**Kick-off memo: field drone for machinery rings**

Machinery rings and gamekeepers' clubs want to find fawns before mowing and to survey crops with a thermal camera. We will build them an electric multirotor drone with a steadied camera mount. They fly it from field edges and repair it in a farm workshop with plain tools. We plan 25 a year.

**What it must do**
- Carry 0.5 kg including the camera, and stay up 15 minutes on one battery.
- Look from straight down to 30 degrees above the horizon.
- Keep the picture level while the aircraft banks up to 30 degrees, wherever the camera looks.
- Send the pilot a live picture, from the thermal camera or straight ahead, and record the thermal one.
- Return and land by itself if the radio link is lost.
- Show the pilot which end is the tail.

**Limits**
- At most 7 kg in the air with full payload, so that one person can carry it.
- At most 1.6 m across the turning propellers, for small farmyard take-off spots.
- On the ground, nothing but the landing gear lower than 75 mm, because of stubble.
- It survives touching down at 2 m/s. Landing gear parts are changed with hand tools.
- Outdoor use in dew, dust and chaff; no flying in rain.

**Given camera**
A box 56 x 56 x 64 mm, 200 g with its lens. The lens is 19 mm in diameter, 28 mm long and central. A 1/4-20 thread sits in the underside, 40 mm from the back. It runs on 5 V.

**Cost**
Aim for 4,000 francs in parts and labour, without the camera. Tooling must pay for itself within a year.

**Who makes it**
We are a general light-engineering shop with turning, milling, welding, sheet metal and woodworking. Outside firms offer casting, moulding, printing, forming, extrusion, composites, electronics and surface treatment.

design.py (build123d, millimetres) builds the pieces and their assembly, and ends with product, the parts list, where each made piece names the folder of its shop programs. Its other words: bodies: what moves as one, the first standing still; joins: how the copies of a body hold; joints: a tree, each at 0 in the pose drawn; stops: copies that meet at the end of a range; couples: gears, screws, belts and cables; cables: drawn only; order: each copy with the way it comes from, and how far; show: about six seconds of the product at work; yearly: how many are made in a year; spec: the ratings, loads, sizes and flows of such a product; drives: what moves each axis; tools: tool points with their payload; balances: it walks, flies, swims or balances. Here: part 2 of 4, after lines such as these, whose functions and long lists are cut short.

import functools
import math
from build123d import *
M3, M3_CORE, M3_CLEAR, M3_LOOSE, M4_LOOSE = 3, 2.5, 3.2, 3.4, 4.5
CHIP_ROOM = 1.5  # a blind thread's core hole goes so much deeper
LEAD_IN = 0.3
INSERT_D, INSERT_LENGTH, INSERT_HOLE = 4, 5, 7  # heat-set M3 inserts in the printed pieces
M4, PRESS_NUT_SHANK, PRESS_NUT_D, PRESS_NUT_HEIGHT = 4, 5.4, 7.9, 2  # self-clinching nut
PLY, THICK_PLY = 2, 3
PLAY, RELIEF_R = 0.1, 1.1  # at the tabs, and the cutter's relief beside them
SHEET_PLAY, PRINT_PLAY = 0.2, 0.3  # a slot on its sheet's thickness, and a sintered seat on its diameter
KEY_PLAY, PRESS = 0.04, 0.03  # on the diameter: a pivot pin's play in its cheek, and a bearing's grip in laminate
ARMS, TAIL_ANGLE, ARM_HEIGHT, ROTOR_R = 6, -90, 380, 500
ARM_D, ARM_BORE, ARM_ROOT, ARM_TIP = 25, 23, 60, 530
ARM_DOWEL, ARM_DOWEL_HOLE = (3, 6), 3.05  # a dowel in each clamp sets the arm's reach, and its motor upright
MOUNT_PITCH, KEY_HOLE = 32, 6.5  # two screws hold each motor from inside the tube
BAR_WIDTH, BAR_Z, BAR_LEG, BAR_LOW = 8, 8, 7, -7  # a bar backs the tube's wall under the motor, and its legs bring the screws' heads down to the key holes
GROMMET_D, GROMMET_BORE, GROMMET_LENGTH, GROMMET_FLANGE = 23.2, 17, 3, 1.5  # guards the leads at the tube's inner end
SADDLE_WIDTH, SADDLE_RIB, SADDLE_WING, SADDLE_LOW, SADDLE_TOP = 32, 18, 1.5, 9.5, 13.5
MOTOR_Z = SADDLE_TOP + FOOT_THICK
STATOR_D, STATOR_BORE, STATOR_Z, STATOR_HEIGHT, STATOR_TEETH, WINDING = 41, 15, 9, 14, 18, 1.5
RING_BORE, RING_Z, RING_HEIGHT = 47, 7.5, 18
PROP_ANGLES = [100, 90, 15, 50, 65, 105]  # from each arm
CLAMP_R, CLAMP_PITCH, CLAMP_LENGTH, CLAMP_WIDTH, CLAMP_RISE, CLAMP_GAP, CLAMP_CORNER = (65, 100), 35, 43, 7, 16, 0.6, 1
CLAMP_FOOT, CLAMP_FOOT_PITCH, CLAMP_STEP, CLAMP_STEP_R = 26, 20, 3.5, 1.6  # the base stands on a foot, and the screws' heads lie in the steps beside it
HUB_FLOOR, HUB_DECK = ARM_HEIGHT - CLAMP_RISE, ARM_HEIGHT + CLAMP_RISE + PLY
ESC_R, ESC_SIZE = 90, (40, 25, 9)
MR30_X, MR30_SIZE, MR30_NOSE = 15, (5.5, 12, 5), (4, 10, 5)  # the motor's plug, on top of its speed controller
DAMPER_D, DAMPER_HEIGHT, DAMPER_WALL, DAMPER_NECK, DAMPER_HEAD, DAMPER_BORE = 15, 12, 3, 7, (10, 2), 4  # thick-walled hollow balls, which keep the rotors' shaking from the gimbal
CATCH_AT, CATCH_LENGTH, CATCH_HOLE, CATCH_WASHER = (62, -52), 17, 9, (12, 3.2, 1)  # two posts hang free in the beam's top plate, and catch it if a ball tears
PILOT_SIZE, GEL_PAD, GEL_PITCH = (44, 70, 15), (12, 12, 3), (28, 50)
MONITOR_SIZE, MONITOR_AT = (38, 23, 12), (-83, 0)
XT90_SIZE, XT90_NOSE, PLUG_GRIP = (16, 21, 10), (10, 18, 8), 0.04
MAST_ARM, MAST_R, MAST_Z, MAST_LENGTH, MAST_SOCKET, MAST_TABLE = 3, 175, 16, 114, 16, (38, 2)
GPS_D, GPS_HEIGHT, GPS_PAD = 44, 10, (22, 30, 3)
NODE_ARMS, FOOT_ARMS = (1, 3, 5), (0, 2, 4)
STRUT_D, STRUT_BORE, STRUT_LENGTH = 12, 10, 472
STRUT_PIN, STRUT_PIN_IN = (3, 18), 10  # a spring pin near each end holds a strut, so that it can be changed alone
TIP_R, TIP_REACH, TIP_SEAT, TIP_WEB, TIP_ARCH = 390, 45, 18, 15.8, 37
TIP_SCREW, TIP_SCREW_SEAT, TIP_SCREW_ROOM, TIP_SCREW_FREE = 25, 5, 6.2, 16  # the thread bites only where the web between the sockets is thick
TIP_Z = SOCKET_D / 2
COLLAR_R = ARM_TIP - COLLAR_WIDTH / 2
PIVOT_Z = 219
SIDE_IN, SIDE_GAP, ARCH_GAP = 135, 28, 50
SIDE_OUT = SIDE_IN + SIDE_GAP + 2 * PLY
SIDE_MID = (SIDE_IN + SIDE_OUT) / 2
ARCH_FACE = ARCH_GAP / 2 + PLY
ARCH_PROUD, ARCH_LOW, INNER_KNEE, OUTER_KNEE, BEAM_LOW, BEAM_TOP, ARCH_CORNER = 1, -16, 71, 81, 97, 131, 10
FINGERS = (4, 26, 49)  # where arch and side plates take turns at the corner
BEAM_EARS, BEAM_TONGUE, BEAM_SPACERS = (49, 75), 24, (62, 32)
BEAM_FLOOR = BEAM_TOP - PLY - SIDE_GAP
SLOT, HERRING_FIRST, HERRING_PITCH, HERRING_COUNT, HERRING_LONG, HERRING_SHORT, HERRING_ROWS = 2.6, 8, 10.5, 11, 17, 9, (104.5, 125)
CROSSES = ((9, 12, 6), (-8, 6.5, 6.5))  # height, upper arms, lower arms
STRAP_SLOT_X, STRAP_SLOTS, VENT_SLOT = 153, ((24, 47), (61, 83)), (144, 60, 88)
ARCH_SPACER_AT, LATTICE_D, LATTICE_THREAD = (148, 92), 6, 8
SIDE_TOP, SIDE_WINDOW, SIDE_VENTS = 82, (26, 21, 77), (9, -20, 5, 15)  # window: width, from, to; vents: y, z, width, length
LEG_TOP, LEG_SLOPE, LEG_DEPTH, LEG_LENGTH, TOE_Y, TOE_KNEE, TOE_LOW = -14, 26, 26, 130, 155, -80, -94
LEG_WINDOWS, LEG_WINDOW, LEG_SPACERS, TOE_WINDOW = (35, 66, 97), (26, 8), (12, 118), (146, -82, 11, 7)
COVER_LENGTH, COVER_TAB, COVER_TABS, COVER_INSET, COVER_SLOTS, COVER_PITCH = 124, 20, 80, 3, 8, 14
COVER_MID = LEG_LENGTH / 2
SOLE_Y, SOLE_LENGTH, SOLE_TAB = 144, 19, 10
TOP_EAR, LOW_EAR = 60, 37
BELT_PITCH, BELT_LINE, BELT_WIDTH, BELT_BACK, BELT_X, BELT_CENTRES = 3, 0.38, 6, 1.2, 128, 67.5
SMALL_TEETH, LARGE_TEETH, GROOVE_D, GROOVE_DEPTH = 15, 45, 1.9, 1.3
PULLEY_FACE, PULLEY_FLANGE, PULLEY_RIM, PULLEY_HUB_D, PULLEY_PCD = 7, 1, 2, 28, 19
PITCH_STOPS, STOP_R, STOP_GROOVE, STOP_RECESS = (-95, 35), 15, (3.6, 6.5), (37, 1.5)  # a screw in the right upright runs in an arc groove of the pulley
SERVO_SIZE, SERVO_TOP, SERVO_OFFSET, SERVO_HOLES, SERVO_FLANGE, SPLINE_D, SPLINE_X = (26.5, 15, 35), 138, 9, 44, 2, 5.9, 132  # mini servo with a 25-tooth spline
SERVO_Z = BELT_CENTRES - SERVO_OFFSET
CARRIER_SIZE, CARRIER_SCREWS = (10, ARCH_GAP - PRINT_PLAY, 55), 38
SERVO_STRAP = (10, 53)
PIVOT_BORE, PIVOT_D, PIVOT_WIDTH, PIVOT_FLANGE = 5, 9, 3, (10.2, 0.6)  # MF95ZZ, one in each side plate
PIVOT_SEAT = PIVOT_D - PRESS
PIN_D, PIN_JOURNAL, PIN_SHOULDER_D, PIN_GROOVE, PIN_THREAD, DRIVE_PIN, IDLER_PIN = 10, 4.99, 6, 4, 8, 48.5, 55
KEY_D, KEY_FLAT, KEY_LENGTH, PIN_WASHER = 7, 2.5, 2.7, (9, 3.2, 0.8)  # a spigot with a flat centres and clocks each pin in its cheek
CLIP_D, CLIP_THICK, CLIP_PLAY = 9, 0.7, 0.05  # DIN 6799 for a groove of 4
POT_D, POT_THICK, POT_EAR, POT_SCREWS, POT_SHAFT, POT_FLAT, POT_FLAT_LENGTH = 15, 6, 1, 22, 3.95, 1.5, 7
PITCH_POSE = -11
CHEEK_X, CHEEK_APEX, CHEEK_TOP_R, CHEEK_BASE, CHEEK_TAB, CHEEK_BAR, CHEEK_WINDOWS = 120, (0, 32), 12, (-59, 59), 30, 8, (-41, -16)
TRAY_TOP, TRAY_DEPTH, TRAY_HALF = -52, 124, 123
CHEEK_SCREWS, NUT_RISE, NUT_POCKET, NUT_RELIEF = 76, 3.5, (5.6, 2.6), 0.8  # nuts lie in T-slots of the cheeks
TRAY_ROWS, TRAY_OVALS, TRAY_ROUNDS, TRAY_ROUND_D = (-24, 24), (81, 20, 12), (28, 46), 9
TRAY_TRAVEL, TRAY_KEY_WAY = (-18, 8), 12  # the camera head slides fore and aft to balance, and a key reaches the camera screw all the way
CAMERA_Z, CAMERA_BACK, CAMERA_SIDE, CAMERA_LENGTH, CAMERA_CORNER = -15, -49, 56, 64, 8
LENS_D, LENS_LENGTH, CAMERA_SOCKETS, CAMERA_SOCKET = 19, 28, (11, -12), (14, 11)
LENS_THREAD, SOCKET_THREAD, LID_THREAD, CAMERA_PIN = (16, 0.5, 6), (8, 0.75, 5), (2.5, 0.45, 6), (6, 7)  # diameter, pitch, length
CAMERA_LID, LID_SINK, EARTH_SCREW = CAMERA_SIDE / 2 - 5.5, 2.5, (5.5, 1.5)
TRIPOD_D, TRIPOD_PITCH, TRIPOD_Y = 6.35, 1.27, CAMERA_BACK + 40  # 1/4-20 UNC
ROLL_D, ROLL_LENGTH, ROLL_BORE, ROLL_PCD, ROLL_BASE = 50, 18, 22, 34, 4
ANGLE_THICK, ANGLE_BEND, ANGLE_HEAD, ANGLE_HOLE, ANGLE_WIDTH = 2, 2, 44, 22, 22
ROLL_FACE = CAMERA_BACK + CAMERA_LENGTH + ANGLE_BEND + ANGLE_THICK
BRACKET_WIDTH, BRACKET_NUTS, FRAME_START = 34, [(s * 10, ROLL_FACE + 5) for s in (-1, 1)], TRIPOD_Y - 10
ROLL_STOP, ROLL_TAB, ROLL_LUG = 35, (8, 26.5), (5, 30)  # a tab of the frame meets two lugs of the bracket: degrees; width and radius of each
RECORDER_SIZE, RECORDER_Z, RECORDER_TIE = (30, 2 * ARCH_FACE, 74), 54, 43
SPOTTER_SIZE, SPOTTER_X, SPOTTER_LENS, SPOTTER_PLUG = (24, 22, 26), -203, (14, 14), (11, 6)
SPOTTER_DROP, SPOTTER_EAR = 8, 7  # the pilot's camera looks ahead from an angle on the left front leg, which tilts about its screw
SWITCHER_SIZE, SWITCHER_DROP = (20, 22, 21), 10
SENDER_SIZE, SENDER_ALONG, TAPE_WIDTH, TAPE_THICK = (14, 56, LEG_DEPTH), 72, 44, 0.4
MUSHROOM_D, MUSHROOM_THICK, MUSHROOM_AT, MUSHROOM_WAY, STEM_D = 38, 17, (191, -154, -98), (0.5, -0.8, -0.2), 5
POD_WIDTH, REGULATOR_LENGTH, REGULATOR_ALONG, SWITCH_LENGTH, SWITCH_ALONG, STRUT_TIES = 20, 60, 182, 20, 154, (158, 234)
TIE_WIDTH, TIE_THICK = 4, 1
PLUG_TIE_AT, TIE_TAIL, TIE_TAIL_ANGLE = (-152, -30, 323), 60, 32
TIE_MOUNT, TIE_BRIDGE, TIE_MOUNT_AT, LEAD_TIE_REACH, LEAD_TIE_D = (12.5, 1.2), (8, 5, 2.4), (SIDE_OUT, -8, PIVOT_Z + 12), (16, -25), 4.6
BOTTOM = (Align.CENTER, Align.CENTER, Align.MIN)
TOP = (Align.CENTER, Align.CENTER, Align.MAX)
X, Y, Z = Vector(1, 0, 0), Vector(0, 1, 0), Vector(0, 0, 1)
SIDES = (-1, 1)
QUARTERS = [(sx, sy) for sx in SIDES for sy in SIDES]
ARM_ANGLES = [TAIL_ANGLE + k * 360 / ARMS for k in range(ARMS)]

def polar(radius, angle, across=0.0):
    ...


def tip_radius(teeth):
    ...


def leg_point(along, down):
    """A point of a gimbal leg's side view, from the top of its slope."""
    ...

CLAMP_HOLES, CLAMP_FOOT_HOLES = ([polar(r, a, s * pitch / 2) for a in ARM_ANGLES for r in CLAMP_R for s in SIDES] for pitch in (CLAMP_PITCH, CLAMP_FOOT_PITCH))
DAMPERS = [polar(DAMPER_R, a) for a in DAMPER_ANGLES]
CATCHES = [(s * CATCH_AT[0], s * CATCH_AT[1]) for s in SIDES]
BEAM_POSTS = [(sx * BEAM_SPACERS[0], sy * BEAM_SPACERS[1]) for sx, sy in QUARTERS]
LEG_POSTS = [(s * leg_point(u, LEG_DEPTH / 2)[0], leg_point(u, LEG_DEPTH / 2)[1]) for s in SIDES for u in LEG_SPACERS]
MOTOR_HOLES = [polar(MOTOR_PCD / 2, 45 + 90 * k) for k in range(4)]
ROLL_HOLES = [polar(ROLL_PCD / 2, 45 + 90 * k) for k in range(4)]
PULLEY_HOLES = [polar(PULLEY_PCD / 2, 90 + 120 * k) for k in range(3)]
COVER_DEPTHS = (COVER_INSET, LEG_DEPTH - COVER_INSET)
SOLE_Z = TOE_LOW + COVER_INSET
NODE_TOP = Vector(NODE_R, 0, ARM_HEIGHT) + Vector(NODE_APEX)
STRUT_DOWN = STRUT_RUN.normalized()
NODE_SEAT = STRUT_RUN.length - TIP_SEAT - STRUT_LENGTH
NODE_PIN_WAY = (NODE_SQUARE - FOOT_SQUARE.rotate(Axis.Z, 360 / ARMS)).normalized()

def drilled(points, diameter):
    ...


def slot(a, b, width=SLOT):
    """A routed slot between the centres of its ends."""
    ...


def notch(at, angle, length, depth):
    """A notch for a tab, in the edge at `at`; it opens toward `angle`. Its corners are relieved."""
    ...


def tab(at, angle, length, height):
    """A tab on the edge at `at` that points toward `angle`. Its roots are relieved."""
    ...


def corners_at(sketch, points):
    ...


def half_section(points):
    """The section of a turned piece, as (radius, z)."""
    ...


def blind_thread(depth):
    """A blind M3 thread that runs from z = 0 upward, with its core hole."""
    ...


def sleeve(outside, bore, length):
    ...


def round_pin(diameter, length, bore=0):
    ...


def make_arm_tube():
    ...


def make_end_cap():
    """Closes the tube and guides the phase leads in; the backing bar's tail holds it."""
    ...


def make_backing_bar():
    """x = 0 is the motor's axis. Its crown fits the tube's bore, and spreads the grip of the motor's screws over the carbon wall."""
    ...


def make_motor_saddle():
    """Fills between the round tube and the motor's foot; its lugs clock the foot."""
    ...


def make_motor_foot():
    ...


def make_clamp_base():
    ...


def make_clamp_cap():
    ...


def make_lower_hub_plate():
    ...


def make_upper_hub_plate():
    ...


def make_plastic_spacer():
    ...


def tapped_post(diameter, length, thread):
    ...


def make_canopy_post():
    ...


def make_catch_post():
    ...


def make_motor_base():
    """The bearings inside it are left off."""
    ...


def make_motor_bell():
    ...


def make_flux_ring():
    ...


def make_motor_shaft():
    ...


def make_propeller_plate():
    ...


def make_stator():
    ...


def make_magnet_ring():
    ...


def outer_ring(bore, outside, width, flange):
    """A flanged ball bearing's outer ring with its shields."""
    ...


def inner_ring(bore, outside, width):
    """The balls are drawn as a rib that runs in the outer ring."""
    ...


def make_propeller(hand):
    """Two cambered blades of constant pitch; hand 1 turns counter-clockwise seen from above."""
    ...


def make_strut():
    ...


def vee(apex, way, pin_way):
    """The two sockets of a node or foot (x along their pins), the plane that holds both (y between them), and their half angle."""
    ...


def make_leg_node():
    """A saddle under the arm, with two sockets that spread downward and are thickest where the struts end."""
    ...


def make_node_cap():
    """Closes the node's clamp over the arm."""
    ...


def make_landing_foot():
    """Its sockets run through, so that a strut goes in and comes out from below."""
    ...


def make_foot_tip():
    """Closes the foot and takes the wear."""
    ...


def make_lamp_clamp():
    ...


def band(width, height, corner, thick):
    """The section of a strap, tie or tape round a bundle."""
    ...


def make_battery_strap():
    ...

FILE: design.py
# ---------------------------------------------------------------- gimbal frame

def make_arch_plate():
    """The lattice arch: a beam with sloping shoulders and two uprights."""
    inner, outer = SIDE_IN - ARCH_PROUD, SIDE_OUT + ARCH_PROUD
    bends = [(inner - (BEAM_LOW - INNER_KNEE), BEAM_LOW), (inner, INNER_KNEE), (outer, OUTER_KNEE), (outer - (BEAM_TOP - OUTER_KNEE), BEAM_TOP)]
    with BuildPart() as arch:
        with BuildSketch() as outline:
            Polygon((0, BEAM_LOW), *bends[:2], (inner, ARCH_LOW), (outer, ARCH_LOW), *bends[2:], (0, BEAM_TOP), align=None)
            fillet(corners_at(outline, bends), ARCH_CORNER)
            for x, way in ((inner, 180), (outer, 0)):
                for low, high in ((ARCH_LOW - 2 * PLY, FINGERS[0]), FINGERS[1:]):
                    notch((x, (low + high) / 2), way, high - low + PLAY, PLY + ARCH_PROUD)
            for x, length in ((0, BEAM_TONGUE), (sum(BEAM_EARS) / 2, BEAM_EARS[1] - BEAM_EARS[0])):
                notch((x, BEAM_LOW), -90, length + 2 * PLAY, BEAM_FLOOR - BEAM_LOW)
                notch((x, BEAM_TOP), 90, length + 2 * PLAY, PLY)
            for k in range(HERRING_COUNT):
                x = HERRING_FIRST + k * HERRING_PITCH
                for z, way, long in ((HERRING_ROWS[0], 135, k % 2 == 0), (HERRING_ROWS[1], 225, k % 2 == 1)):
                    dx, dz = polar((HERRING_LONG if long else HERRING_SHORT) - SLOT, way)
                    slot((x + HERRING_PITCH / 2, z), (x + HERRING_PITCH / 2 + dx, z + dz))
            for x, z, length in ((131, 103, HERRING_LONG), (134, 88, HERRING_SHORT), (141, 100, HERRING_SHORT)):
                dx, dz = polar(length - SLOT, 135)
                slot((x, z), (x + dx, z + dz))
            for z, upper, lower in CROSSES:
                for angle in (45, 135):
                    (ax, az), (bx, bz) = polar(upper, angle), polar(-lower, angle)
                    slot((SIDE_MID + ax, z + az), (SIDE_MID + bx, z + bz))
            slot((VENT_SLOT[0], VENT_SLOT[1]), (VENT_SLOT[0], VENT_SLOT[2]))
            for low, high in STRAP_SLOTS:
                slot((STRAP_SLOT_X, low), (STRAP_SLOT_X, high), M3_LOOSE)
            drilled([ARCH_SPACER_AT], M3_LOOSE)
            mirror(about=Plane.YZ)
        extrude(amount=PLY)
    return arch.part


def make_side_plate():
    """A side of an upright, which forks into two long feet."""
    (y0, z0), slope = leg_point(0, LEG_DEPTH), math.tan(math.radians(LEG_SLOPE))
    crotch, heel = (0, z0 + y0 * slope), (y0 + (z0 - TOE_LOW) / slope, TOE_LOW)
    toe = [heel, (TOE_Y, TOE_LOW), (TOE_Y, TOE_KNEE), leg_point(LEG_LENGTH, 0), leg_point(0, 0)]
    half = [*toe, (ARCH_FACE, FINGERS[0]), (ARCH_GAP / 2, FINGERS[0]), (ARCH_GAP / 2, SIDE_TOP)]
    with BuildPart() as side:
        with BuildSketch() as outline:
            Polygon(crotch, *half, *[(-y, z) for y, z in reversed(half)], align=None)
            fillet(corners_at(outline, [crotch]), LEG_DEPTH)
            fillet(corners_at(outline, [(s * y, z) for y, z in toe for s in SIDES]), 3)
            for s in SIDES:
                flip = lambda point: (s * point[0], point[1])
                tab((s * ARCH_GAP / 2, sum(FINGERS[1:]) / 2), 90 - s * 90, FINGERS[2] - FINGERS[1] - PLAY, PLY)
                drilled([(s * ARCH_GAP / 2, FINGERS[0] + RELIEF_R)], 2 * RELIEF_R)
                for down in COVER_DEPTHS:
                    for along in (COVER_MID - COVER_TABS / 2, COVER_MID + COVER_TABS / 2):
                        slot(flip(leg_point(along - (COVER_TAB + PLAY) / 2, down)), flip(leg_point(along + (COVER_TAB + PLAY) / 2, down)), PLY + SHEET_PLAY)
                slot((s * (SOLE_Y - (SOLE_TAB + PLAY) / 2), SOLE_Z), (s * (SOLE_Y + (SOLE_TAB + PLAY) / 2), SOLE_Z), PLY + SHEET_PLAY)
                run = (LEG_WINDOW[0] - LEG_WINDOW[1]) / 2
                for along in LEG_WINDOWS:
                    slot(flip(leg_point(along - run, LEG_DEPTH / 2)), flip(leg_point(along + run, LEG_DEPTH / 2)), LEG_WINDOW[1])
                with Locations(flip(TOE_WINDOW)):
                    RectangleRounded(*TOE_WINDOW[2:], 3, mode=Mode.SUBTRACT)
                with Locations(flip(SIDE_VENTS)):
                    SlotOverall(SIDE_VENTS[3], SIDE_VENTS[2], rotation=90, mode=Mode.SUBTRACT)
            with Locations((0, sum(SIDE_WINDOW[1:]) / 2)):
                RectangleRounded(SIDE_WINDOW[0], SIDE_WINDOW[2] - SIDE_WINDOW[1], 4, mode=Mode.SUBTRACT)
            drilled([*LEG_POSTS, *[(s * POT_SCREWS / 2, 0) for s in SIDES], (0, -STOP_R)], M3_LOOSE)
            drilled([(0, 0)], PIVOT_SEAT)
        extrude(amount=PLY)
    return side.part


def make_leg_cover():
    with BuildPart() as cover:
        with BuildSketch():
            Rectangle(SIDE_GAP, COVER_LENGTH)
            for sx, sy in QUARTERS:
                tab((sx * SIDE_GAP / 2, sy * COVER_TABS / 2), 90 - sx * 90, COVER_TAB, PLY)
            with GridLocations(0, COVER_PITCH, 1, COVER_SLOTS):
                SlotOverall(21, 5, rotation=35, mode=Mode.SUBTRACT)
        extrude(amount=PLY / 2, both=True)
    return cover.part


def make_leg_sole():
    with BuildPart() as sole:
        with BuildSketch():
            Rectangle(SIDE_GAP, SOLE_LENGTH)
            for s in SIDES:
                tab((s * SIDE_GAP / 2, 0), 90 - s * 90, SOLE_TAB, PLY)
        extrude(amount=PLY / 2, both=True)
    return sole.part


def beam_plate(ear):
    """Lies between the arches; its ears reach out through their notches."""
    with BuildSketch() as sketch:
        Rectangle(2 * BEAM_EARS[1] + 10, ARCH_GAP)
        for s in SIDES:
            tab((0, s * ARCH_GAP / 2), s * 90, BEAM_TONGUE, PLY + ARCH_PROUD)
        for sx, sy in QUARTERS:
            tab((sx * sum(BEAM_EARS) / 2, sy * ARCH_GAP / 2), sy * 90, BEAM_EARS[1] - BEAM_EARS[0], ear - ARCH_GAP / 2)
        fillet([v for v in sketch.vertices() if abs(v.Y) > ear - PLAY], 4)
        drilled(BEAM_POSTS, M3_LOOSE)
        with GridLocations(2 * BEAM_EARS[0], 0, 2, 1):
            RectangleRounded(36, 30, 6, mode=Mode.SUBTRACT)
    return sketch.sketch


def make_beam_top():
    with BuildPart() as plate:
        with BuildSketch() as outline:
            add(beam_plate(TOP_EAR))
            with Locations(*DAMPERS):
                Circle(DAMPER_D / 2 + 1)
            fillet([v for v in outline.vertices() if abs(abs(v.X) - BEAM_EARS[1]) < PLAY and abs(abs(v.Y) - DAMPERS[0][1]) < DAMPER_D / 2 + 2], 2)
            drilled(DAMPERS, DAMPER_NECK)
            drilled(CATCHES, CATCH_HOLE)
        extrude(amount=PLY)
    return plate.part


def make_beam_floor():
    with BuildPart() as plate:
        extrude(beam_plate(LOW_EAR), PLY)
    return plate.part


def make_lattice_spacer():
    return tapped_post(LATTICE_D, SIDE_GAP, LATTICE_THREAD)


def make_arch_spacer():
    return tapped_post(LATTICE_D, ARCH_GAP, LATTICE_THREAD)


# ---------------------------------------------------------------- pitch drive and cradle

def make_servo_carrier():
    """Slides in the arches' slots to tighten the belt."""
    thick, width, height = CARRIER_SIZE
    with BuildPart() as carrier:
        with BuildSketch(Plane.YZ):
            Rectangle(width, height)
            Rectangle(SERVO_SIZE[1] + 0.6, SERVO_SIZE[2] + 0.6, mode=Mode.SUBTRACT)
            with GridLocations(width, 0, 2, 1):
                RectangleRounded(width / 2, CARRIER_SCREWS - 12, 4, mode=Mode.SUBTRACT)
        extrude(amount=thick / 2, both=True)
        with Locations(*[Pos(0, sy * width / 2, sz * CARRIER_SCREWS / 2) * Rot(-sy * 90, 0, 0) for sy, sz in QUARTERS], *[Pos(-thick / 2, 0, s * SERVO_HOLES / 2) * Rot(0, -90, 0) for s in SIDES]):
            Cylinder(INSERT_D / 2, INSERT_HOLE, align=TOP, mode=Mode.SUBTRACT)
    return carrier.part


def make_servo_strap():
    with BuildPart() as strap:
        with BuildSketch():
            SlotOverall(SERVO_STRAP[1], SERVO_STRAP[0], rotation=90)
            drilled([(0, s * CARRIER_SCREWS / 2) for s in SIDES], M3_LOOSE)
        extrude(amount=PLY)
    return strap.part


def toothed(teeth):
    """The section of an HTD 3M pulley."""
    with BuildSketch() as sketch:
        Circle(tip_radius(teeth))
        with PolarLocations(tip_radius(teeth) - GROOVE_DEPTH + GROOVE_D, teeth):
            SlotOverall(2 * GROOVE_D, GROOVE_D, mode=Mode.SUBTRACT)
    return sketch.sketch


def make_pitch_pulley():
    """z = 0 lies on the cheek. The ends of the groove in its outer face are the pitch stops."""
    middle = BELT_X - CHEEK_X
    outer, slack = middle + PULLEY_FACE / 2 + PULLEY_FLANGE, math.degrees((STOP_GROOVE[0] - M3) / 2 / STOP_R)
    with BuildLine() as track:
        CenterArc((0, 0), STOP_R, slack - 90 - PITCH_STOPS[1], PITCH_STOPS[1] - PITCH_STOPS[0] - 2 * slack)
    with BuildPart() as pulley:
        Cylinder(PULLEY_HUB_D / 2, middle, align=BOTTOM)
        with BuildSketch(Plane.XY.offset(middle)):
            add(toothed(LARGE_TEETH))
        extrude(amount=PULLEY_FACE / 2, both=True)
        with Locations(*[(0, 0, middle + s * (PULLEY_FACE + PULLEY_FLANGE) / 2) for s in SIDES]):
            Cylinder(tip_radius(LARGE_TEETH) + PULLEY_RIM, PULLEY_FLANGE)
        with Locations((0, 0, outer)):
            CounterBoreHole((PIN_D + PRINT_PLAY) / 2, STOP_RECESS[0] / 2, STOP_RECESS[1])
        with BuildSketch(Plane.XY.offset(outer)):
            SlotArc(track.edge(), STOP_GROOVE[0])
        extrude(amount=-STOP_GROOVE[1], mode=Mode.SUBTRACT)
        with Locations(*PULLEY_HOLES):
            Cylinder(INSERT_D / 2, INSERT_HOLE, align=BOTTOM, mode=Mode.SUBTRACT)
    return pulley.part


def make_servo_pulley():
    """z = 0 is the middle of the belt. The 25 teeth of the servo's spline are drawn as a plain round."""
    with BuildPart() as pulley:
        extrude(toothed(SMALL_TEETH), PULLEY_FACE / 2, both=True)
        with Locations(*[(0, 0, s * (PULLEY_FACE + PULLEY_FLANGE) / 2) for s in SIDES]):
            Cylinder(tip_radius(SMALL_TEETH) + PULLEY_RIM, PULLEY_FLANGE)
        Cylinder(5, SPLINE_X - BELT_X + 3.5, align=BOTTOM)
        with Locations((0, 0, SPLINE_X - BELT_X)):
            Cylinder(SPLINE_D / 2, PULLEY_FACE, align=BOTTOM, mode=Mode.SUBTRACT)
        Cylinder(3.1, PULLEY_FACE, align=TOP, mode=Mode.SUBTRACT)
        Hole(M3_CLEAR / 2)
    return pulley.part


def make_belt():
    """The belt's back; its teeth are left off."""
    with BuildPart() as belt:
        with BuildSketch():
            for more, mode in ((BELT_BACK, Mode.ADD), (0, Mode.SUBTRACT)):
                large, small = tip_radius(LARGE_TEETH) + more, tip_radius(SMALL_TEETH) + more
                lean = math.degrees(math.asin((large - small) / BELT_CENTRES))
                low, high = polar(large, lean), Vector(polar(small, lean)) + (0, BELT_CENTRES)
                with BuildLine():
                    ThreePointArc((-low[0], low[1]), (0, -large), low)
                    Line(low, high)
                    ThreePointArc(high, (0, BELT_CENTRES + small), (-high.X, high.Y))
                    Line((-high.X, high.Y), (-low[0], low[1]))
                make_face(mode=mode)
        extrude(amount=BELT_WIDTH / 2, both=True)
    return belt.part


CARRIER_FACE = STRAP_SLOT_X - CARRIER_SIZE[0] / 2


def make_servo_case():
    """z runs along the output shaft from the case's top, y along its length."""
    depth, width, length = SERVO_SIZE
    with BuildPart() as case:
        with BuildSketch():
            with Locations((0, -SERVO_OFFSET)):
                RectangleRounded(width, length, 1.5)
        extrude(amount=depth)
        with BuildSketch(Plane.XY.offset(CARRIER_FACE - SERVO_TOP)):
            with Locations((0, -SERVO_OFFSET)):
                RectangleRounded(width, SERVO_HOLES + 7, 2)
            drilled([(0, s * SERVO_HOLES / 2 - SERVO_OFFSET) for s in SIDES], M3_LOOSE)
        extrude(amount=-SERVO_FLANGE)
        Cylinder(6, 2, align=TOP)
        Cylinder(SPLINE_D / 2 + 0.05, 12, mode=Mode.SUBTRACT)
    return case.part


def make_servo_output():
    with BuildPart() as output:
        Cylinder(SPLINE_D / 2, SERVO_TOP - SPLINE_X + 5.9, align=BOTTOM)
        Cylinder(M3 / 2, 6, align=BOTTOM, mode=Mode.SUBTRACT)
    return output.part


PIN_SHOULDER = SIDE_IN - PIVOT_FLANGE[1] - CHEEK_X
PIN_CLIP, POT_FLAT_START, JOURNAL_END = PIN_SHOULDER + PIVOT_WIDTH, IDLER_PIN - POT_FLAT_LENGTH, PIN_SHOULDER + SIDE_GAP + PLY + PIVOT_WIDTH
KEY_R = (KEY_D - KEY_PLAY) / 2
PIN_KEY = [(KEY_R - LEAD_IN, -KEY_LENGTH), (KEY_R, LEAD_IN - KEY_LENGTH), (KEY_R, 0), (PIN_D / 2, 0)]
PIN_STEM = [(PIN_D / 2, PIN_SHOULDER - 2.5), (PIN_SHOULDER_D / 2, PIN_SHOULDER - 0.5), (PIN_SHOULDER_D / 2, PIN_SHOULDER), (PIN_JOURNAL / 2, PIN_SHOULDER)]
DRIVE_STEM = [*PIN_STEM, (PIN_JOURNAL / 2, DRIVE_PIN - LEAD_IN), (PIN_JOURNAL / 2 - LEAD_IN, DRIVE_PIN)]
IDLER_STEM = [*PIN_STEM, (PIN_JOURNAL / 2, JOURNAL_END), (POT_SHAFT / 2, POT_FLAT_START), (POT_SHAFT / 2, IDLER_PIN - LEAD_IN), (POT_SHAFT / 2 - LEAD_IN, IDLER_PIN)]


def pivot_pin(stem):
    """z = 0 lies on the cheek, and the spigot's flat faces +y. The journal runs through both plates of an upright."""
    with BuildPart() as pin:
        revolve(half_section([(0, -KEY_LENGTH), *PIN_KEY, *stem, (0, stem[-1][1])]), Axis.Z)
        with Locations((0, 0, -KEY_LENGTH)):
            add(blind_thread(PIN_THREAD), mode=Mode.SUBTRACT)
        with Locations((0, KEY_FLAT, 0)):
            Box(PIN_D, PIN_D, KEY_LENGTH, align=(Align.CENTER, Align.MIN, Align.MAX), mode=Mode.SUBTRACT)
    return pin.part


def make_drive_pin():
    """A clip behind the inner bearing locates the cradle."""
    with BuildPart() as pin:
        add(pivot_pin(DRIVE_STEM))
        with BuildSketch(Plane.XY.offset(PIN_CLIP)):
            Circle(PIN_D / 2)
            Circle(PIN_GROOVE / 2, mode=Mode.SUBTRACT)
        extrude(amount=CLIP_THICK + CLIP_PLAY, mode=Mode.SUBTRACT)
    return pin.part


def make_idler_pin():
    """The flat at its tip turns the potentiometer, and is cut in line with the spigot's."""
    with BuildPart() as pin:
        add(pivot_pin(IDLER_STEM))
        with Locations((0, POT_FLAT, POT_FLAT_START)):
            Box(PIN_D, PIN_D, POT_FLAT_LENGTH, align=(Align.CENTER, Align.MIN, Align.MIN), mode=Mode.SUBTRACT)
    return pin.part


def make_pot_case():
    """Its ears stand proud, so that it clears the bearing."""
    with BuildPart() as case:
        with BuildSketch(Plane.XY.offset(-POT_EAR)):
            Circle(POT_D / 2)
            SlotOverall(POT_SCREWS + 7, 7)
            drilled([(s * POT_SCREWS / 2, 0) for s in SIDES], M3)
            drilled([(0, 0)], 4.6)
        extrude(amount=POT_THICK + POT_EAR)
        Cylinder(POT_D / 2 - 1, POT_EAR, align=TOP, mode=Mode.SUBTRACT)
        with Locations((0, 0, POT_THICK / 2)):
            Cylinder(3.55, POT_THICK - 0.9, mode=Mode.SUBTRACT)
    return case.part


def make_pot_rotor():
    with BuildPart() as rotor:
        with BuildSketch():
            Circle(2)
            with Locations((0, POT_FLAT + 0.03)):
                Rectangle(4, 2, align=(Align.CENTER, Align.MIN), mode=Mode.SUBTRACT)
        bore = extrude(amount=POT_THICK, mode=Mode.PRIVATE)
        with Locations((0, 0, 0.5)):
            Cylinder(3.5, POT_THICK - 1, align=BOTTOM)
        add(bore, mode=Mode.SUBTRACT)
    return rotor.part


CHEEK_NUTS = [s * CHEEK_SCREWS / 2 for s in SIDES]


def make_cheek():
    """A triangle that hangs the tray from the pitch axis."""
    knees = [(y, TRAY_TOP + 4) for y in CHEEK_BASE]
    with BuildPart() as cheek:
        with BuildSketch() as key:
            Circle(KEY_D / 2)
            with Locations((KEY_FLAT + KEY_PLAY / 2, 0)):
                Rectangle(KEY_D, KEY_D, align=(Align.MIN, Align.CENTER), mode=Mode.SUBTRACT)
            with Locations(*[v.center() * (1 - 0.6 * NUT_RELIEF / (KEY_D / 2)) for v in key.vertices() if v.X > KEY_FLAT]):
                Circle(NUT_RELIEF)
        with BuildSketch() as lights:
            Polygon(*knees, CHEEK_APEX, align=None)
            offset(amount=-CHEEK_BAR)
            with Locations((0, sum(CHEEK_WINDOWS) / 2)):
                Rectangle(4 * CHEEK_BASE[1], CHEEK_WINDOWS[1] - CHEEK_WINDOWS[0], mode=Mode.INTERSECT)
                Rectangle(CHEEK_BAR, CHEEK_BASE[1], mode=Mode.SUBTRACT)
            fillet(lights.vertices(), 2.5)
        with BuildSketch() as outline:
            Polygon(*[(y, TRAY_TOP) for y in CHEEK_BASE], knees[1], CHEEK_APEX, knees[0], align=None)
            fillet(corners_at(outline, [CHEEK_APEX]), CHEEK_TOP_R)
            add(lights.sketch, mode=Mode.SUBTRACT)
            tab((0, TRAY_TOP), -90, CHEEK_TAB, THICK_PLY)
            for y in CHEEK_NUTS:
                slot((y, TRAY_TOP - 1), (y, TRAY_TOP + NUT_RISE + 3.5), M3_CLEAR)
                with Locations((y, TRAY_TOP + NUT_RISE)):
                    Rectangle(*NUT_POCKET, align=(Align.CENTER, Align.MIN), mode=Mode.SUBTRACT)
                    drilled([(s * across, up) for s in SIDES for across, up in ((NUT_POCKET[0] / 2, NUT_RELIEF), (NUT_POCKET[0] / 2 - NUT_RELIEF, NUT_POCKET[1]))], 2 * NUT_RELIEF)
            add(key.sketch, mode=Mode.SUBTRACT)
            drilled(PULLEY_HOLES, M3_LOOSE)
        extrude(outline.sketch, THICK_PLY)
    return cheek.part


CHEEK_SCREW_HOLES = [(s * (CHEEK_X - THICK_PLY / 2), y) for s in SIDES for y in CHEEK_NUTS]


def make_camera_tray():
    with BuildPart() as tray:
        with BuildSketch():
            RectangleRounded(2 * TRAY_HALF, TRAY_DEPTH, 3)
            for s in SIDES:
                x = s * (CHEEK_X - THICK_PLY / 2)
                slot((x, -(CHEEK_TAB + PLAY) / 2), (x, (CHEEK_TAB + PLAY) / 2), THICK_PLY + SHEET_PLAY)
                with Locations(*[(s * TRAY_OVALS[0], y) for y in TRAY_ROWS]):
                    SlotOverall(*TRAY_OVALS[1:], mode=Mode.SUBTRACT)
                drilled([(s * across, y) for across in TRAY_ROUNDS for y in TRAY_ROWS], TRAY_ROUND_D)
            for x, y in BRACKET_NUTS:
                slot(*[(x, y + end) for end in TRAY_TRAVEL], M4_LOOSE)
            slot(*[(0, TRIPOD_Y + end) for end in TRAY_TRAVEL], TRAY_KEY_WAY)
            drilled(CHEEK_SCREW_HOLES, M3_LOOSE)
        extrude(amount=THICK_PLY)
    return tray.part


# ---------------------------------------------------------------- roll drive and camera

def motor_face(width):
    """The upright leg of an angle, round the roll axis."""
    with BuildSketch() as sketch:
        Circle(ANGLE_HEAD / 2)
        Rectangle(width, 2 * ANGLE_HEAD, align=(Align.CENTER, Align.MAX))
        fillet([v for v in sketch.vertices() if -ANGLE_HEAD / 2 < v.Y < -1], 4)
        drilled([(0, 0)], ANGLE_HOLE)
        drilled(ROLL_HOLES, M3_LOOSE)
    return sketch.sketch


def bracket_face():
    """With the two lugs that the frame's tab meets, flank on flank."""
    with BuildSketch() as sketch:
        add(motor_face(BRACKET_WIDTH))
        for s in SIDES:
            with Locations(Location(polar(ROLL_LUG[1], 90 + s * ROLL_STOP, s * (ROLL_TAB[0] + ROLL_LUG[0]) / 2), s * ROLL_STOP)):
                RectangleRounded(ROLL_LUG[0], ROLL_LUG[1] - ANGLE_HEAD / 2 + 4, 1, align=(Align.CENTER, Align.MAX))
        drilled(ROLL_HOLES, M3_LOOSE)
    return sketch.sketch


def frame_face():
    """With the strip that is bent over the motor as the stop tab."""
    with BuildSketch() as sketch:
        add(motor_face(ANGLE_WIDTH))
        with Locations((0, ROLL_PCD / 2)):
            Rectangle(ROLL_TAB[0], ANGLE_HEAD, align=(Align.CENTER, Align.MIN))
    return sketch.sketch


def spotter_face():
    with BuildSketch() as sketch:
        with Locations((0, SPOTTER_EAR)):
            RectangleRounded(SPOTTER_SIZE[1], ANGLE_HEAD, 4, align=(Align.CENTER, Align.MAX))
        drilled([(0, 0)], M3_LOOSE)
    return sketch.sketch


def bent_angle(face, drop, reach, holes=(), lip=None):
    """An angle of sheet: its foot lies `drop` under the origin and runs `reach` along -y. A `lip` (rise, reach) is bent the other way at its top."""
    t = ANGLE_THICK
    top = [(t, lip[0]), (t + lip[1], lip[0]), (t + lip[1], lip[0] + t), (0, lip[0] + t)] if lip else [(t, ANGLE_HEAD), (0, ANGLE_HEAD)]
    with BuildPart() as angle:
        with BuildSketch(Plane.YZ) as section:
            Polygon((0, -drop), (-reach, -drop), (-reach, -drop - t), (t, -drop - t), *top, align=None)
            fillet(corners_at(section, [(0, -drop), *top[:1] * bool(lip)]), ANGLE_BEND)
            fillet(corners_at(section, [(t, -drop - t), *top[-1:] * bool(lip)]), ANGLE_BEND + t)
        extrude(amount=ANGLE_HEAD, both=True)
        with BuildSketch(Plane.XZ):
            add(face)
        extrude(amount=2 * ANGLE_HEAD, both=True, mode=Mode.INTERSECT)
        for x, y, diameter in holes:
            with Locations((x, y, -drop)):
                Cylinder(diameter / 2, t, align=TOP, mode=Mode.SUBTRACT)
    return angle.part


BRACKET_Y, FRAME_Y = ROLL_FACE + ROLL_LENGTH, ROLL_FACE - ANGLE_THICK
BRACKET = dict(drop=CAMERA_Z - TRAY_TOP - ANGLE_THICK, reach=BRACKET_Y - FRAME_Y, holes=[(x, y - BRACKET_Y, PRESS_NUT_SHANK) for x, y in BRACKET_NUTS])
FRAME = dict(drop=CAMERA_SIDE / 2, reach=FRAME_Y - FRAME_START, holes=[(0, TRIPOD_Y - FRAME_Y, 6.6)], lip=(ROLL_TAB[1], ROLL_LENGTH + ANGLE_THICK))
SPOTTER_ANGLE = dict(drop=SPOTTER_DROP, reach=SPOTTER_SIZE[0] / 2 - SPOTTER_X - SIDE_OUT - ANGLE_THICK)


def make_roll_bracket():
    return bent_angle(bracket_face(), **BRACKET)


def make_roll_frame():
    return bent_angle(frame_face(), **FRAME)


def make_pilot_bracket():
    return bent_angle(spotter_face(), **SPOTTER_ANGLE)


def make_roll_stator():
    """z = 0 is the face on the bracket."""
    with BuildPart() as stator:
        revolve(half_section([(ROLL_BORE / 2, 0), (ROLL_D / 2 - 2, 0), (ROLL_D / 2 - 2, ROLL_BASE), (ROLL_D / 2 - 4, ROLL_BASE), (ROLL_D / 2 - 4, ROLL_LENGTH - ROLL_BASE - 0.2), (ROLL_BORE / 2, ROLL_LENGTH - ROLL_BASE - 0.2)]), Axis.Z)
        with Locations(*ROLL_HOLES):
            Cylinder(M3 / 2, 5, align=BOTTOM, mode=Mode.SUBTRACT)
    return stator.part


def make_roll_rotor():
    with BuildPart() as rotor:
        revolve(half_section([(ROLL_D / 2 - 3.8, ROLL_BASE + 0.5), (ROLL_D / 2, ROLL_BASE + 0.5), (ROLL_D / 2, ROLL_LENGTH - 1), (ROLL_D / 2 - 1, ROLL_LENGTH), (ROLL_BORE / 2, ROLL_LENGTH),
                              (ROLL_BORE / 2, ROLL_LENGTH - ROLL_BASE), (ROLL_D / 2 - 3.8, ROLL_LENGTH - ROLL_BASE)]), Axis.Z)
        with Locations(*[(x, y, ROLL_LENGTH) for x, y in ROLL_HOLES]):
            Cylinder(M3 / 2, ROLL_BASE, align=TOP, mode=Mode.SUBTRACT)
    return rotor.part


def make_camera():
    """y = 0 is its back, which four screws close."""
    with BuildPart() as camera:
        with BuildSketch(Plane.XZ):
            RectangleRounded(CAMERA_SIDE, CAMERA_SIDE, CAMERA_CORNER)
        extrude(amount=-CAMERA_LENGTH)
        chamfer(camera.edges().group_by(Axis.Y)[0], 0.6)
        with Locations(*[Pos(sx * CAMERA_LID, 0, sz * CAMERA_LID) * Rot(90, 0, 0) for sx, sz in QUARTERS]):
            CounterBoreHole(LID_THREAD[0] / 2, 2.8, LID_SINK, LID_SINK + LID_THREAD[2] + CHIP_ROOM)
        with Locations(*[Pos(s * CAMERA_SOCKETS[0], 0, CAMERA_SOCKETS[1]) * Rot(90, 0, 0) for s in SIDES]):
            Hole(SOCKET_THREAD[0] / 2, SOCKET_THREAD[2] + CHIP_ROOM)
        with Locations(Pos(0, CAMERA_LENGTH, 0) * Rot(-90, 0, 0)):
            Hole(LENS_THREAD[0] / 2, LENS_THREAD[2] + CHIP_ROOM)
        with BuildSketch(Plane.XZ.offset(-4)):
            add(band(CAMERA_SIDE - 0.8, CAMERA_SIDE - 0.8, CAMERA_CORNER - 0.4, 1))
        extrude(amount=-0.5, mode=Mode.SUBTRACT)
        with Locations(Pos(0, 0, -CAMERA_LID) * Rot(90, 0, 0)):
            Cone(EARTH_SCREW[0] / 2, EARTH_SCREW[0] / 2 - 0.7, EARTH_SCREW[1], align=BOTTOM)
            with Locations((0, 0, EARTH_SCREW[1])):
                Box(EARTH_SCREW[0], 0.8, 0.8, align=TOP, mode=Mode.SUBTRACT)
        with Locations((0, TRIPOD_Y - CAMERA_BACK, -CAMERA_SIDE / 2)):
            Cylinder(TRIPOD_D / 2, 7, align=BOTTOM, mode=Mode.SUBTRACT)
    return camera.part


def make_camera_socket():
    diameter, length = CAMERA_SOCKET
    with BuildPart() as socket:
        revolve(half_section([(0, 0), (diameter / 2 + 1, 0), (diameter / 2 + 1, 3), (diameter / 2 - 1, 3), (diameter / 2 - 1, length - 1), (diameter / 2 - 2, length), (0, length)]), Axis.Z)
        Cylinder(SOCKET_THREAD[0] / 2, SOCKET_THREAD[2], align=TOP)
        with Locations((0, 0, length)):
            Hole((CAMERA_PIN[0] - PLUG_GRIP) / 2, CAMERA_PIN[1] + 1)
    return socket.part


def make_camera_plug():
    with BuildPart() as plug:
        Cylinder(5, 16, align=BOTTOM)
        chamfer(plug.edges().sort_by(Axis.Z)[-1], 2)
        Cylinder(CAMERA_PIN[0] / 2, CAMERA_PIN[1], align=TOP)
    return plug.part


def make_lens():
    with BuildPart() as lens:
        revolve(half_section([(0, 0), (LENS_D / 2, 0), (LENS_D / 2, LENS_LENGTH), (LENS_D / 2 - 1.5, LENS_LENGTH), (LENS_D / 2 - 3, LENS_LENGTH - 3), (0, LENS_LENGTH - 2)]), Axis.Z)
        Cylinder(LENS_THREAD[0] / 2, LENS_THREAD[2], align=TOP)
    return lens.part


# ---------------------------------------------------------------- bought units and standard parts

def unit(size, corner=2.0, edge=0.8):
    """A boxed or sleeved unit that stands on z = 0."""
    with BuildPart() as box:
        with BuildSketch():
            RectangleRounded(size[0], size[1], corner)
        extrude(amount=size[2])
        chamfer(box.edges().group_by(Axis.Z)[-1], edge)
    return box.part


def make_speed_controller():
    with BuildPart() as controller:
        add(unit(ESC_SIZE))
        with Locations((-2, 0, ESC_SIZE[2])):
            with GridLocations(0, 4, 1, 5):
                Box(22, 2, 3, mode=Mode.SUBTRACT)
        with Locations((MR30_X, 0, ESC_SIZE[2])):
            Box(MR30_NOSE[0] - PLUG_GRIP, MR30_NOSE[1] - PLUG_GRIP, MR30_NOSE[2] + 0.5, align=TOP, mode=Mode.SUBTRACT)
    return controller.part


def make_phase_plug():
    with BuildPart() as plug:
        add(unit(MR30_SIZE, 1.5, 0.4))
        Box(*MR30_NOSE, align=TOP)
    return plug.part


def make_grommet():
    """z = 0 lies on the tube's end."""
    with BuildPart() as grommet:
        Cylinder(ARM_D / 2, GROMMET_FLANGE, align=TOP)
        Cylinder(GROMMET_D / 2, GROMMET_LENGTH, align=BOTTOM)
        Hole(GROMMET_BORE / 2)
        fillet(grommet.edges().filter_by(GeomType.CIRCLE).group_by(SortBy.RADIUS)[0], 1)
    return grommet.part

def make_flight_controller():
    """Its sockets lie along both sides."""
    with BuildPart() as controller:
        add(unit(PILOT_SIZE, 5, 2))
        with Locations((0, 0, PILOT_SIZE[2] / 2)):
            with GridLocations(PILOT_SIZE[0], 13, 2, 5):
                Box(2, 10, 5, mode=Mode.SUBTRACT)
    return controller.part


def make_gps():
    with BuildPart() as puck:
        Cylinder(GPS_D / 2, GPS_HEIGHT, align=BOTTOM)
        fillet(puck.edges().sort_by(Axis.Z)[-1], 5)
    return puck.part


def make_power_monitor():
    with BuildPart() as monitor:
        add(unit(MONITOR_SIZE))
        with Locations(*[(s * MONITOR_SIZE[0] / 2, 0, MONITOR_SIZE[2] / 2) for s in SIDES]):
            Box(2 * XT90_NOSE[0], *[size - PLUG_GRIP for size in XT90_NOSE[1:]], mode=Mode.SUBTRACT)
    return monitor.part


def make_battery_plug():
    with BuildPart() as plug:
        Box(*XT90_SIZE, align=(Align.MAX, Align.CENTER, Align.CENTER))
        chamfer(plug.edges().filter_by(Axis.X), 1.5)
        Box(*XT90_NOSE, align=(Align.MIN, Align.CENTER, Align.CENTER))
    return plug.part


def make_damper():
    """A hollow ball with a neck and a head at each end; z = 0 is its middle."""
    seat, neck, bore = DAMPER_HEIGHT / 2, DAMPER_NECK / 2, DAMPER_BORE / 2
    head, end = DAMPER_HEAD[0] / 2, DAMPER_HEIGHT / 2 + PLY + DAMPER_HEAD[1]
    with BuildPart() as damper:
        with BuildSketch(Plane.XZ):
            with BuildLine():
                for s in SIDES:
                    Polyline((head, s * seat), (neck, s * seat), (neck, s * (seat + PLY)), (head, s * (seat + PLY)), (neck, s * end), (bore, s * end), (bore, s * (seat - DAMPER_WALL)), (head - 0.7, s * (seat - DAMPER_WALL)))
                ThreePointArc((head, -seat), (DAMPER_D / 2, 0), (head, seat))
                ThreePointArc((head - 0.7, DAMPER_WALL - seat), (DAMPER_D / 2 - DAMPER_WALL, 0), (head - 0.7, seat - DAMPER_WALL))
            make_face()
        revolve(axis=Axis.Z)
    return damper.part


def make_recorder():
    with BuildPart() as recorder:
        add(unit(RECORDER_SIZE, 1, 0.8))
        with Locations(*[(-RECORDER_SIZE[0] / 2 + 6, -RECORDER_SIZE[1] / 2, RECORDER_SIZE[2] - 20 - 4 * k) for k in range(6)]):
            Box(5, 3, 2, mode=Mode.SUBTRACT)
    return recorder.part


def make_pilot_camera():
    """The lens looks along +y, and the lead's plug is on its back."""
    with BuildPart() as camera:
        add(unit(SPOTTER_SIZE))
        with Locations(Pos(0, SPOTTER_SIZE[1] / 2, SPOTTER_SIZE[2] / 2) * Rot(-90, 0, 0)):
            Cylinder(SPOTTER_LENS[0] / 2, SPOTTER_LENS[1], align=BOTTOM)
            with Locations((0, 0, SPOTTER_LENS[1])):
                Cylinder(SPOTTER_LENS[0] / 2 - 2, 3, mode=Mode.SUBTRACT)
        with Locations(Pos(-5, -SPOTTER_SIZE[1] / 2, SPOTTER_SIZE[2] - 8) * Rot(90, 0, 0)):
            Cone(SPOTTER_PLUG[0] / 2, SPOTTER_PLUG[0] / 2 - 1, SPOTTER_PLUG[1], align=BOTTOM)
    return camera.part


def make_mushroom():
    with BuildPart() as head:
        Cylinder(MUSHROOM_D / 2, MUSHROOM_THICK, align=BOTTOM)
        fillet(head.edges().filter_by(GeomType.CIRCLE), MUSHROOM_THICK / 2 - 1)
        with BuildSketch(Plane.XY.offset(MUSHROOM_THICK / 2)):
            Circle(MUSHROOM_D / 2 + 1)
            Circle(MUSHROOM_D / 2 - 0.5, mode=Mode.SUBTRACT)
        extrude(amount=0.3, both=True, mode=Mode.SUBTRACT)
    return head.part


SENDER_END = Vector(SIDE_OUT + SENDER_SIZE[0] / 2, -leg_point(SENDER_ALONG + SENDER_SIZE[1] / 2, LEG_DEPTH / 2)[0], leg_point(SENDER_ALONG + SENDER_SIZE[1] / 2, LEG_DEPTH / 2)[1])


def make_aerial_stem():
    down_leg, end = Vector(0, *polar(1, 180 + LEG_SLOPE)), Vector(MUSHROOM_AT) - SENDER_END
    with BuildPart() as stem:
        with BuildLine() as path:
            Spline((0, 0, 0), (-2, -24, -14), end, tangents=(down_leg, Vector(MUSHROOM_WAY).normalized()))
        with BuildSketch(Plane((0, 0, 0), z_dir=down_leg)):
            Circle(STEM_D / 2)
        sweep(path=path.line)
    return stem.part


def hoop(width, height, corner, thick, length, head=False):
    """A cable tie, or a turn of tape."""
    with BuildPart() as loop:
        extrude(band(width, height, corner, thick), length / 2, both=True)
        if head:
            with Locations((width / 2 - 5, -height / 2 - thick / 2)):
                Box(6, 5, length + 2, align=(Align.CENTER, Align.MAX, Align.CENTER))
    return loop.part


def make_plug_tie():
    """A thin tie round the accessory lead, which runs along x; its tail is left uncut."""
    with BuildPart() as tie:
        with Locations(Rot(0, 90, 0)):
            add(hoop(3, 3, 1.4, TIE_THICK, TIE_WIDTH))
        with Locations((0, 0, 2)):
            Box(TIE_WIDTH + 1, 4, 3.5, align=BOTTOM)
        with Locations(Pos(0, 0, 3.5) * Rot(0, TIE_TAIL_ANGLE, 0)):
            Box(TIE_TAIL, TIE_THICK, 2.5, align=(Align.MAX, Align.CENTER, Align.CENTER))
    return tie.part


def make_tie_mount():
    """A self-adhesive pad; the tie runs along y under its bridge."""
    side, thick = TIE_MOUNT
    with BuildPart() as mount:
        Box(side, side, thick, align=BOTTOM)
        with Locations((0, 0, thick)):
            Box(*TIE_BRIDGE, align=BOTTOM)
            Box(TIE_WIDTH + 2 * SHEET_PLAY, side, TIE_THICK + SHEET_PLAY, align=BOTTOM, mode=Mode.SUBTRACT)
    return mount.part


def make_lead_tie():
    """A loop from the mount's bridge round the transmitter's two leads, which run along z."""
    under, over = TIE_MOUNT[1] + TIE_THICK + SHEET_PLAY, TIE_MOUNT[1] + TIE_BRIDGE[2]
    with BuildSketch() as bundle:
        with Locations((under, 0)):
            Rectangle(over - under, TIE_BRIDGE[1], align=(Align.MIN, Align.CENTER))
        with Locations(LEAD_TIE_REACH):
            Circle(LEAD_TIE_D / 2)
        make_hull()
    with BuildPart() as tie:
        with BuildSketch():
            add(bundle.sketch)
            offset(amount=TIE_THICK)
            with Locations((over + 1, 0)):
                Rectangle(4, 5, align=(Align.MIN, Align.CENTER))
            add(bundle.sketch, mode=Mode.SUBTRACT)
        extrude(amount=TIE_WIDTH / 2, both=True)
    return tie.part


def pod(length, button=False):
    """A sleeved unit that lies along a strut."""
    with BuildPart() as sleeved:
        with BuildSketch():
            SlotOverall(POD_WIDTH, STRUT_D)
        extrude(amount=length)
        if button:
            with Locations(Pos(0, 0, length - 7) * Rot(0, 90, 0)):
                Cylinder(4, POD_WIDTH / 2 + 9, align=BOTTOM)
    return sleeved.part


def screw(head, length, diameter=M3, key=2.0):
    """A socket screw; `head` is the section of its head, from the shank outward."""
    top = max(z for _, z in head)
    with BuildPart() as piece:
        revolve(half_section([(0, -length), (diameter / 2 - 0.35, -length), (diameter / 2, 0.35 - length), *head, (0, top)]), Axis.Z)
        if key:
            with BuildSketch(Plane.XY.offset(top)):
                RegularPolygon(key / 2, 6, major_radius=False)
            extrude(amount=-0.55 * key, mode=Mode.SUBTRACT)
    return piece.part


def cap_screw(length, d=M3):
    return screw([(d / 2, 0), (d - 0.25, 0), (d - 0.25, 0.9 * d), (d - 0.5, d)], length, d, key=d - 0.5)


def button_screw(length, d=M3):
    return screw([(d / 2, 0), (0.95 * d, 0), (0.95 * d, 0.08 * d), (0.8 * d, 0.3 * d), (0.45 * d, 0.55 * d)], length, d, key=d / 2 + 0.5)


def sunk_screw(length):
    return screw([(1.5, -1.86), (3.36, 0)], length)


def thumb_screw(length):
    """DIN 464 M4."""
    return screw([(M4 / 2, 0), (4, 0), (4, 6), (7.6, 6), (8, 6.4), (8, 9.1), (7.6, 9.5)], length, M4, key=0)


def tapping_screw(length):
    with BuildPart() as piece:
        revolve(half_section([(0, -length), (0.3, -length), (1.45, 2.3 - length), (1.45, 0), (2.75, 0), (2.75, 1.4), (1.8, 2.4), (0, 2.4)]), Axis.Z)
    return piece.part


def hex_nut(locking=False):
    with BuildPart() as nut:
        with BuildSketch():
            RegularPolygon(2.75, 6, major_radius=False)
        extrude(amount=2.4)
        if locking:
            Cylinder(2.6, 4, align=BOTTOM)
        Hole(M3 / 2)
    return nut.part


def make_press_nut():
    with BuildPart() as nut:
        revolve(half_section([(M4 / 2, -0.9), (PRESS_NUT_SHANK / 2, -0.9), (PRESS_NUT_SHANK / 2, 0), (PRESS_NUT_D / 2, 0), (PRESS_NUT_D / 2, PRESS_NUT_HEIGHT), (M4 / 2, PRESS_NUT_HEIGHT)]), Axis.Z)
    return nut.part


def make_insert():
    with BuildPart() as insert:
        Cylinder(INSERT_D / 2, INSERT_LENGTH, align=TOP)
        Hole(M3 / 2)
    return insert.part


def make_pin_clip():
    with BuildPart() as clip:
        with BuildSketch():
            Circle(CLIP_D / 2)
            Circle(PIN_GROOVE / 2, mode=Mode.SUBTRACT)
            Rectangle(CLIP_D, 0.82 * PIN_GROOVE, align=(Align.MIN, Align.CENTER), mode=Mode.SUBTRACT)
        extrude(amount=CLIP_THICK)
    return clip.part


# ---------------------------------------------------------------- places

def facing(at, way):
    """A place whose z points along `way`: a screw's head lies on that side."""
    return Plane(at, z_dir=way).location


OVER = Rot(180, 0, 0)
ARM_AT = [Rot(0, 0, a) * Pos(0, 0, ARM_HEIGHT) for a in ARM_ANGLES]
MOUNT_AT = [arm * Pos(ROTOR_R, 0, 0) for arm in ARM_AT]
MOTOR_AT = [mount * Pos(0, 0, MOTOR_Z) for mount in MOUNT_AT]
ROTOR_AT = [motor * Rot(0, 0, a) for motor, a in zip(MOTOR_AT, PROP_ANGLES)]
STRUT_AT = [Rot(0, 0, ARM_ANGLES[k]) * axis.offset(NODE_SEAT).location for k in NODE_ARMS for axis in vee(NODE_TOP, STRUT_DOWN, NODE_PIN_WAY)[0]]
FOOT_AT = [Rot(0, 0, ARM_ANGLES[k]) * Pos(TIP_R, 0, TIP_Z) for k in FOOT_ARMS]
LAMP_AT = ARM_AT[0] * Pos(COLLAR_R, 0, 0)
MAST_AT = ARM_AT[MAST_ARM] * Pos(MAST_R, 0, 0)
GIMBAL = Pos(0, 0, PIVOT_Z)
CRADLE = GIMBAL * Rot(PITCH_POSE, 0, 0)
SIGHT = CRADLE * Pos(0, 0, CAMERA_Z)
ALONG_X, AGAINST_X, AGAINST_Y = Plane.YZ.location, Rot(0, -90, 0), Plane.XZ.location
LEGS = [GIMBAL * Pos(sx * SIDE_MID, sy * ARCH_FACE, LEG_TOP) * Rot(-sy * LEG_SLOPE, 0, 0) for sx, sy in QUARTERS]
SIDE_X = (-SIDE_OUT, -SIDE_IN - PLY, SIDE_IN, SIDE_OUT - PLY)
PIVOTS = [Pos(s * (x - PIVOT_FLANGE[1]), 0, 0) * Rot(0, s * 90, 0) for x in (SIDE_IN, SIDE_OUT - PLY) for s in SIDES]
POT_AT = Pos(-SIDE_OUT - POT_EAR, 0, 0)
SPOTTER_POST = LEG_POSTS[2]
SPOTTER_AT = GIMBAL * Pos(SPOTTER_X, SPOTTER_POST[0], SPOTTER_POST[1] - SPOTTER_DROP)
SWITCHER_AT = SPOTTER_AT * Pos(-(SPOTTER_SIZE[0] + SWITCHER_SIZE[0]) / 2, 0, -SWITCHER_DROP)
LEG_SCREWS = [(s * x, post, X * s * way) for x, way in ((SIDE_IN, -1), (SIDE_OUT, 1)) for s in SIDES for post in LEG_POSTS if (s * x, post) != (-SIDE_OUT, SPOTTER_POST)]
CARRIER_SCREW_AT = [(STRAP_SLOT_X, sy, SERVO_Z + sz * CARRIER_SCREWS / 2) for sy, sz in QUARTERS]
SERVO_SCREW_Z = [SERVO_Z + s * SERVO_HOLES / 2 for s in SIDES]
POD_WAY = STRUT_DOWN.rotate(Axis.Z, ARM_ANGLES[5])
POD_AT = Plane(NODE_TOP.rotate(Axis.Z, ARM_ANGLES[5]), x_dir=Y.cross(POD_WAY), z_dir=POD_WAY).location
RECORDER_X = -SIDE_OUT - ARCH_PROUD - RECORDER_SIZE[0] / 2
RECORDER_LOOP = RECORDER_SIZE[0] / 2 - RECORDER_X - STRAP_SLOT_X - M3_LOOSE / 2

if __name__ == "__main__":
    arm, cap, saddle, motor_foot, clamp_base, clamp_cap = make_arm_tube(), make_end_cap(), make_motor_saddle(), make_motor_foot(), make_clamp_base(), make_clamp_cap()
    base, stator, bell, flux_ring, magnets, shaft, bar = make_motor_base(), make_stator(), make_motor_bell(), make_flux_ring(), make_magnet_ring(), make_motor_shaft(), make_backing_bar()
    pivot_outer, pivot_inner = outer_ring(PIVOT_BORE, PIVOT_D, PIVOT_WIDTH, PIVOT_FLANGE), inner_ring(PIVOT_BORE, PIVOT_D, PIVOT_WIDTH)
    left_hand, right_hand, prop_plate = make_propeller(-1), make_propeller(1), make_propeller_plate()
    tray_screw = sunk_screw(12)
    node, node_cap, strut, foot, tip, post, spacer, strap = make_leg_node(), make_node_cap(), make_strut(), make_landing_foot(), make_foot_tip(), make_canopy_post(), make_plastic_spacer(), make_battery_strap()
    arch, side, cover, sole, lattice_spacer, arch_spacer = make_arch_plate(), make_side_plate(), make_leg_cover(), make_leg_sole(), make_lattice_spacer(), make_arch_spacer()
    servo_strap, cheek, damper, controller, gel_pad, socket, lid_screw = make_servo_strap(), make_cheek(), make_damper(), make_speed_controller(), unit(GEL_PAD, 1, 0.3), make_camera_socket(), cap_screw(LID_THREAD[2], LID_THREAD[0])
    m3x5, m3x8, m3x10, m3x12, m3x20, m3x25, tapping = button_screw(5), button_screw(8), button_screw(10), cap_screw(12), cap_screw(20), cap_screw(25), tapping_screw(13)
    sunk, nut, lock_nut, insert, press_nut, tip_screw = sunk_screw(10), hex_nut(), hex_nut(True), make_insert(), make_press_nut(), tapping_screw(TIP_SCREW)
    stud, grommet, phase_plug, xt90, collar_clamp, catch_post = unit((8, 8, 5), 3.9, 1.5), make_grommet(), make_phase_plug(), make_battery_plug(), make_lamp_clamp(), make_catch_post()
    dowel, spring_pin, catch_washer, pin_washer = round_pin(*ARM_DOWEL), round_pin(*STRUT_PIN, bore=1.8), sleeve(*CATCH_WASHER), sleeve(*PIN_WASHER)
    strut_tie = hoop(POD_WIDTH + STRUT_D, STRUT_D + 0.02, STRUT_D / 2, TIE_THICK, TIE_WIDTH)

    assembly = Compound(children=[
        Pos(0, 0, HUB_FLOOR - PLY) * make_lower_hub_plate(),  # Lower hub plate-1
        Pos(0, 0, HUB_DECK - PLY) * make_upper_hub_plate(),  # Upper hub plate-1
        *[at * Pos(r, 0, 0) * ALONG_X * clamp_base for at in ARM_AT for r in CLAMP_R],  # Clamp base
        *[at * Pos(r, 0, -CLAMP_RISE) * dowel for at in ARM_AT for r in CLAMP_R],  # Arm dowel
        *[at * Pos(r, 0, 0) * OVER * ALONG_X * clamp_cap for at in ARM_AT for r in CLAMP_R],  # Clamp cap
        *[Pos(x, y, HUB_FLOOR + CLAMP_STEP) * OVER * m3x20 for x, y in CLAMP_HOLES],  # Clamp screw, thread lock
        *[Pos(x, y, HUB_FLOOR - PLY) * OVER * m3x8 for x, y in CLAMP_FOOT_HOLES],  # Hub screw, thread lock
        *[Pos(x, y, HUB_DECK) * m3x8 for x, y in CLAMP_HOLES],  # Deck screw, thread lock
        *[at * Pos(ARM_ROOT, 0, 0) * arm for at in ARM_AT],  # Arm tube
        *[at * Pos(ARM_ROOT, 0, 0) * ALONG_X * grommet for at in ARM_AT],  # Arm grommet
        ARM_AT[0] * Pos(ARM_TIP, 0, 0) * cap,  # Red end cap-1
        *[at * Pos(ARM_TIP, 0, 0) * cap for at in ARM_AT[1:]],  # Blue end cap
        *[at * bar for at in MOUNT_AT],  # Backing bar
        *[at * saddle for at in MOUNT_AT],  # Motor saddle
        *[at * Pos(0, 0, SADDLE_TOP) * motor_foot for at in MOUNT_AT],  # Motor foot
        *[at * Pos(s * MOUNT_PITCH / 2, 0, BAR_LOW) * OVER * m3x25 for at in MOUNT_AT for s in SIDES],  # Mount screw, thread lock
        *[at * Pos(x, y, SADDLE_TOP) * OVER * sunk for at in MOUNT_AT for x, y in MOTOR_HOLES],  # Motor screw, thread lock
        *[at * base for at in MOTOR_AT],  # Motor base
        *[at * Pos(0, 0, STATOR_Z) * stator for at in MOTOR_AT],  # Motor stator
        *[at * bell for at in ROTOR_AT],  # Motor bell
        *[at * Pos(0, 0, RING_Z) * flux_ring for at in ROTOR_AT],  # Flux ring
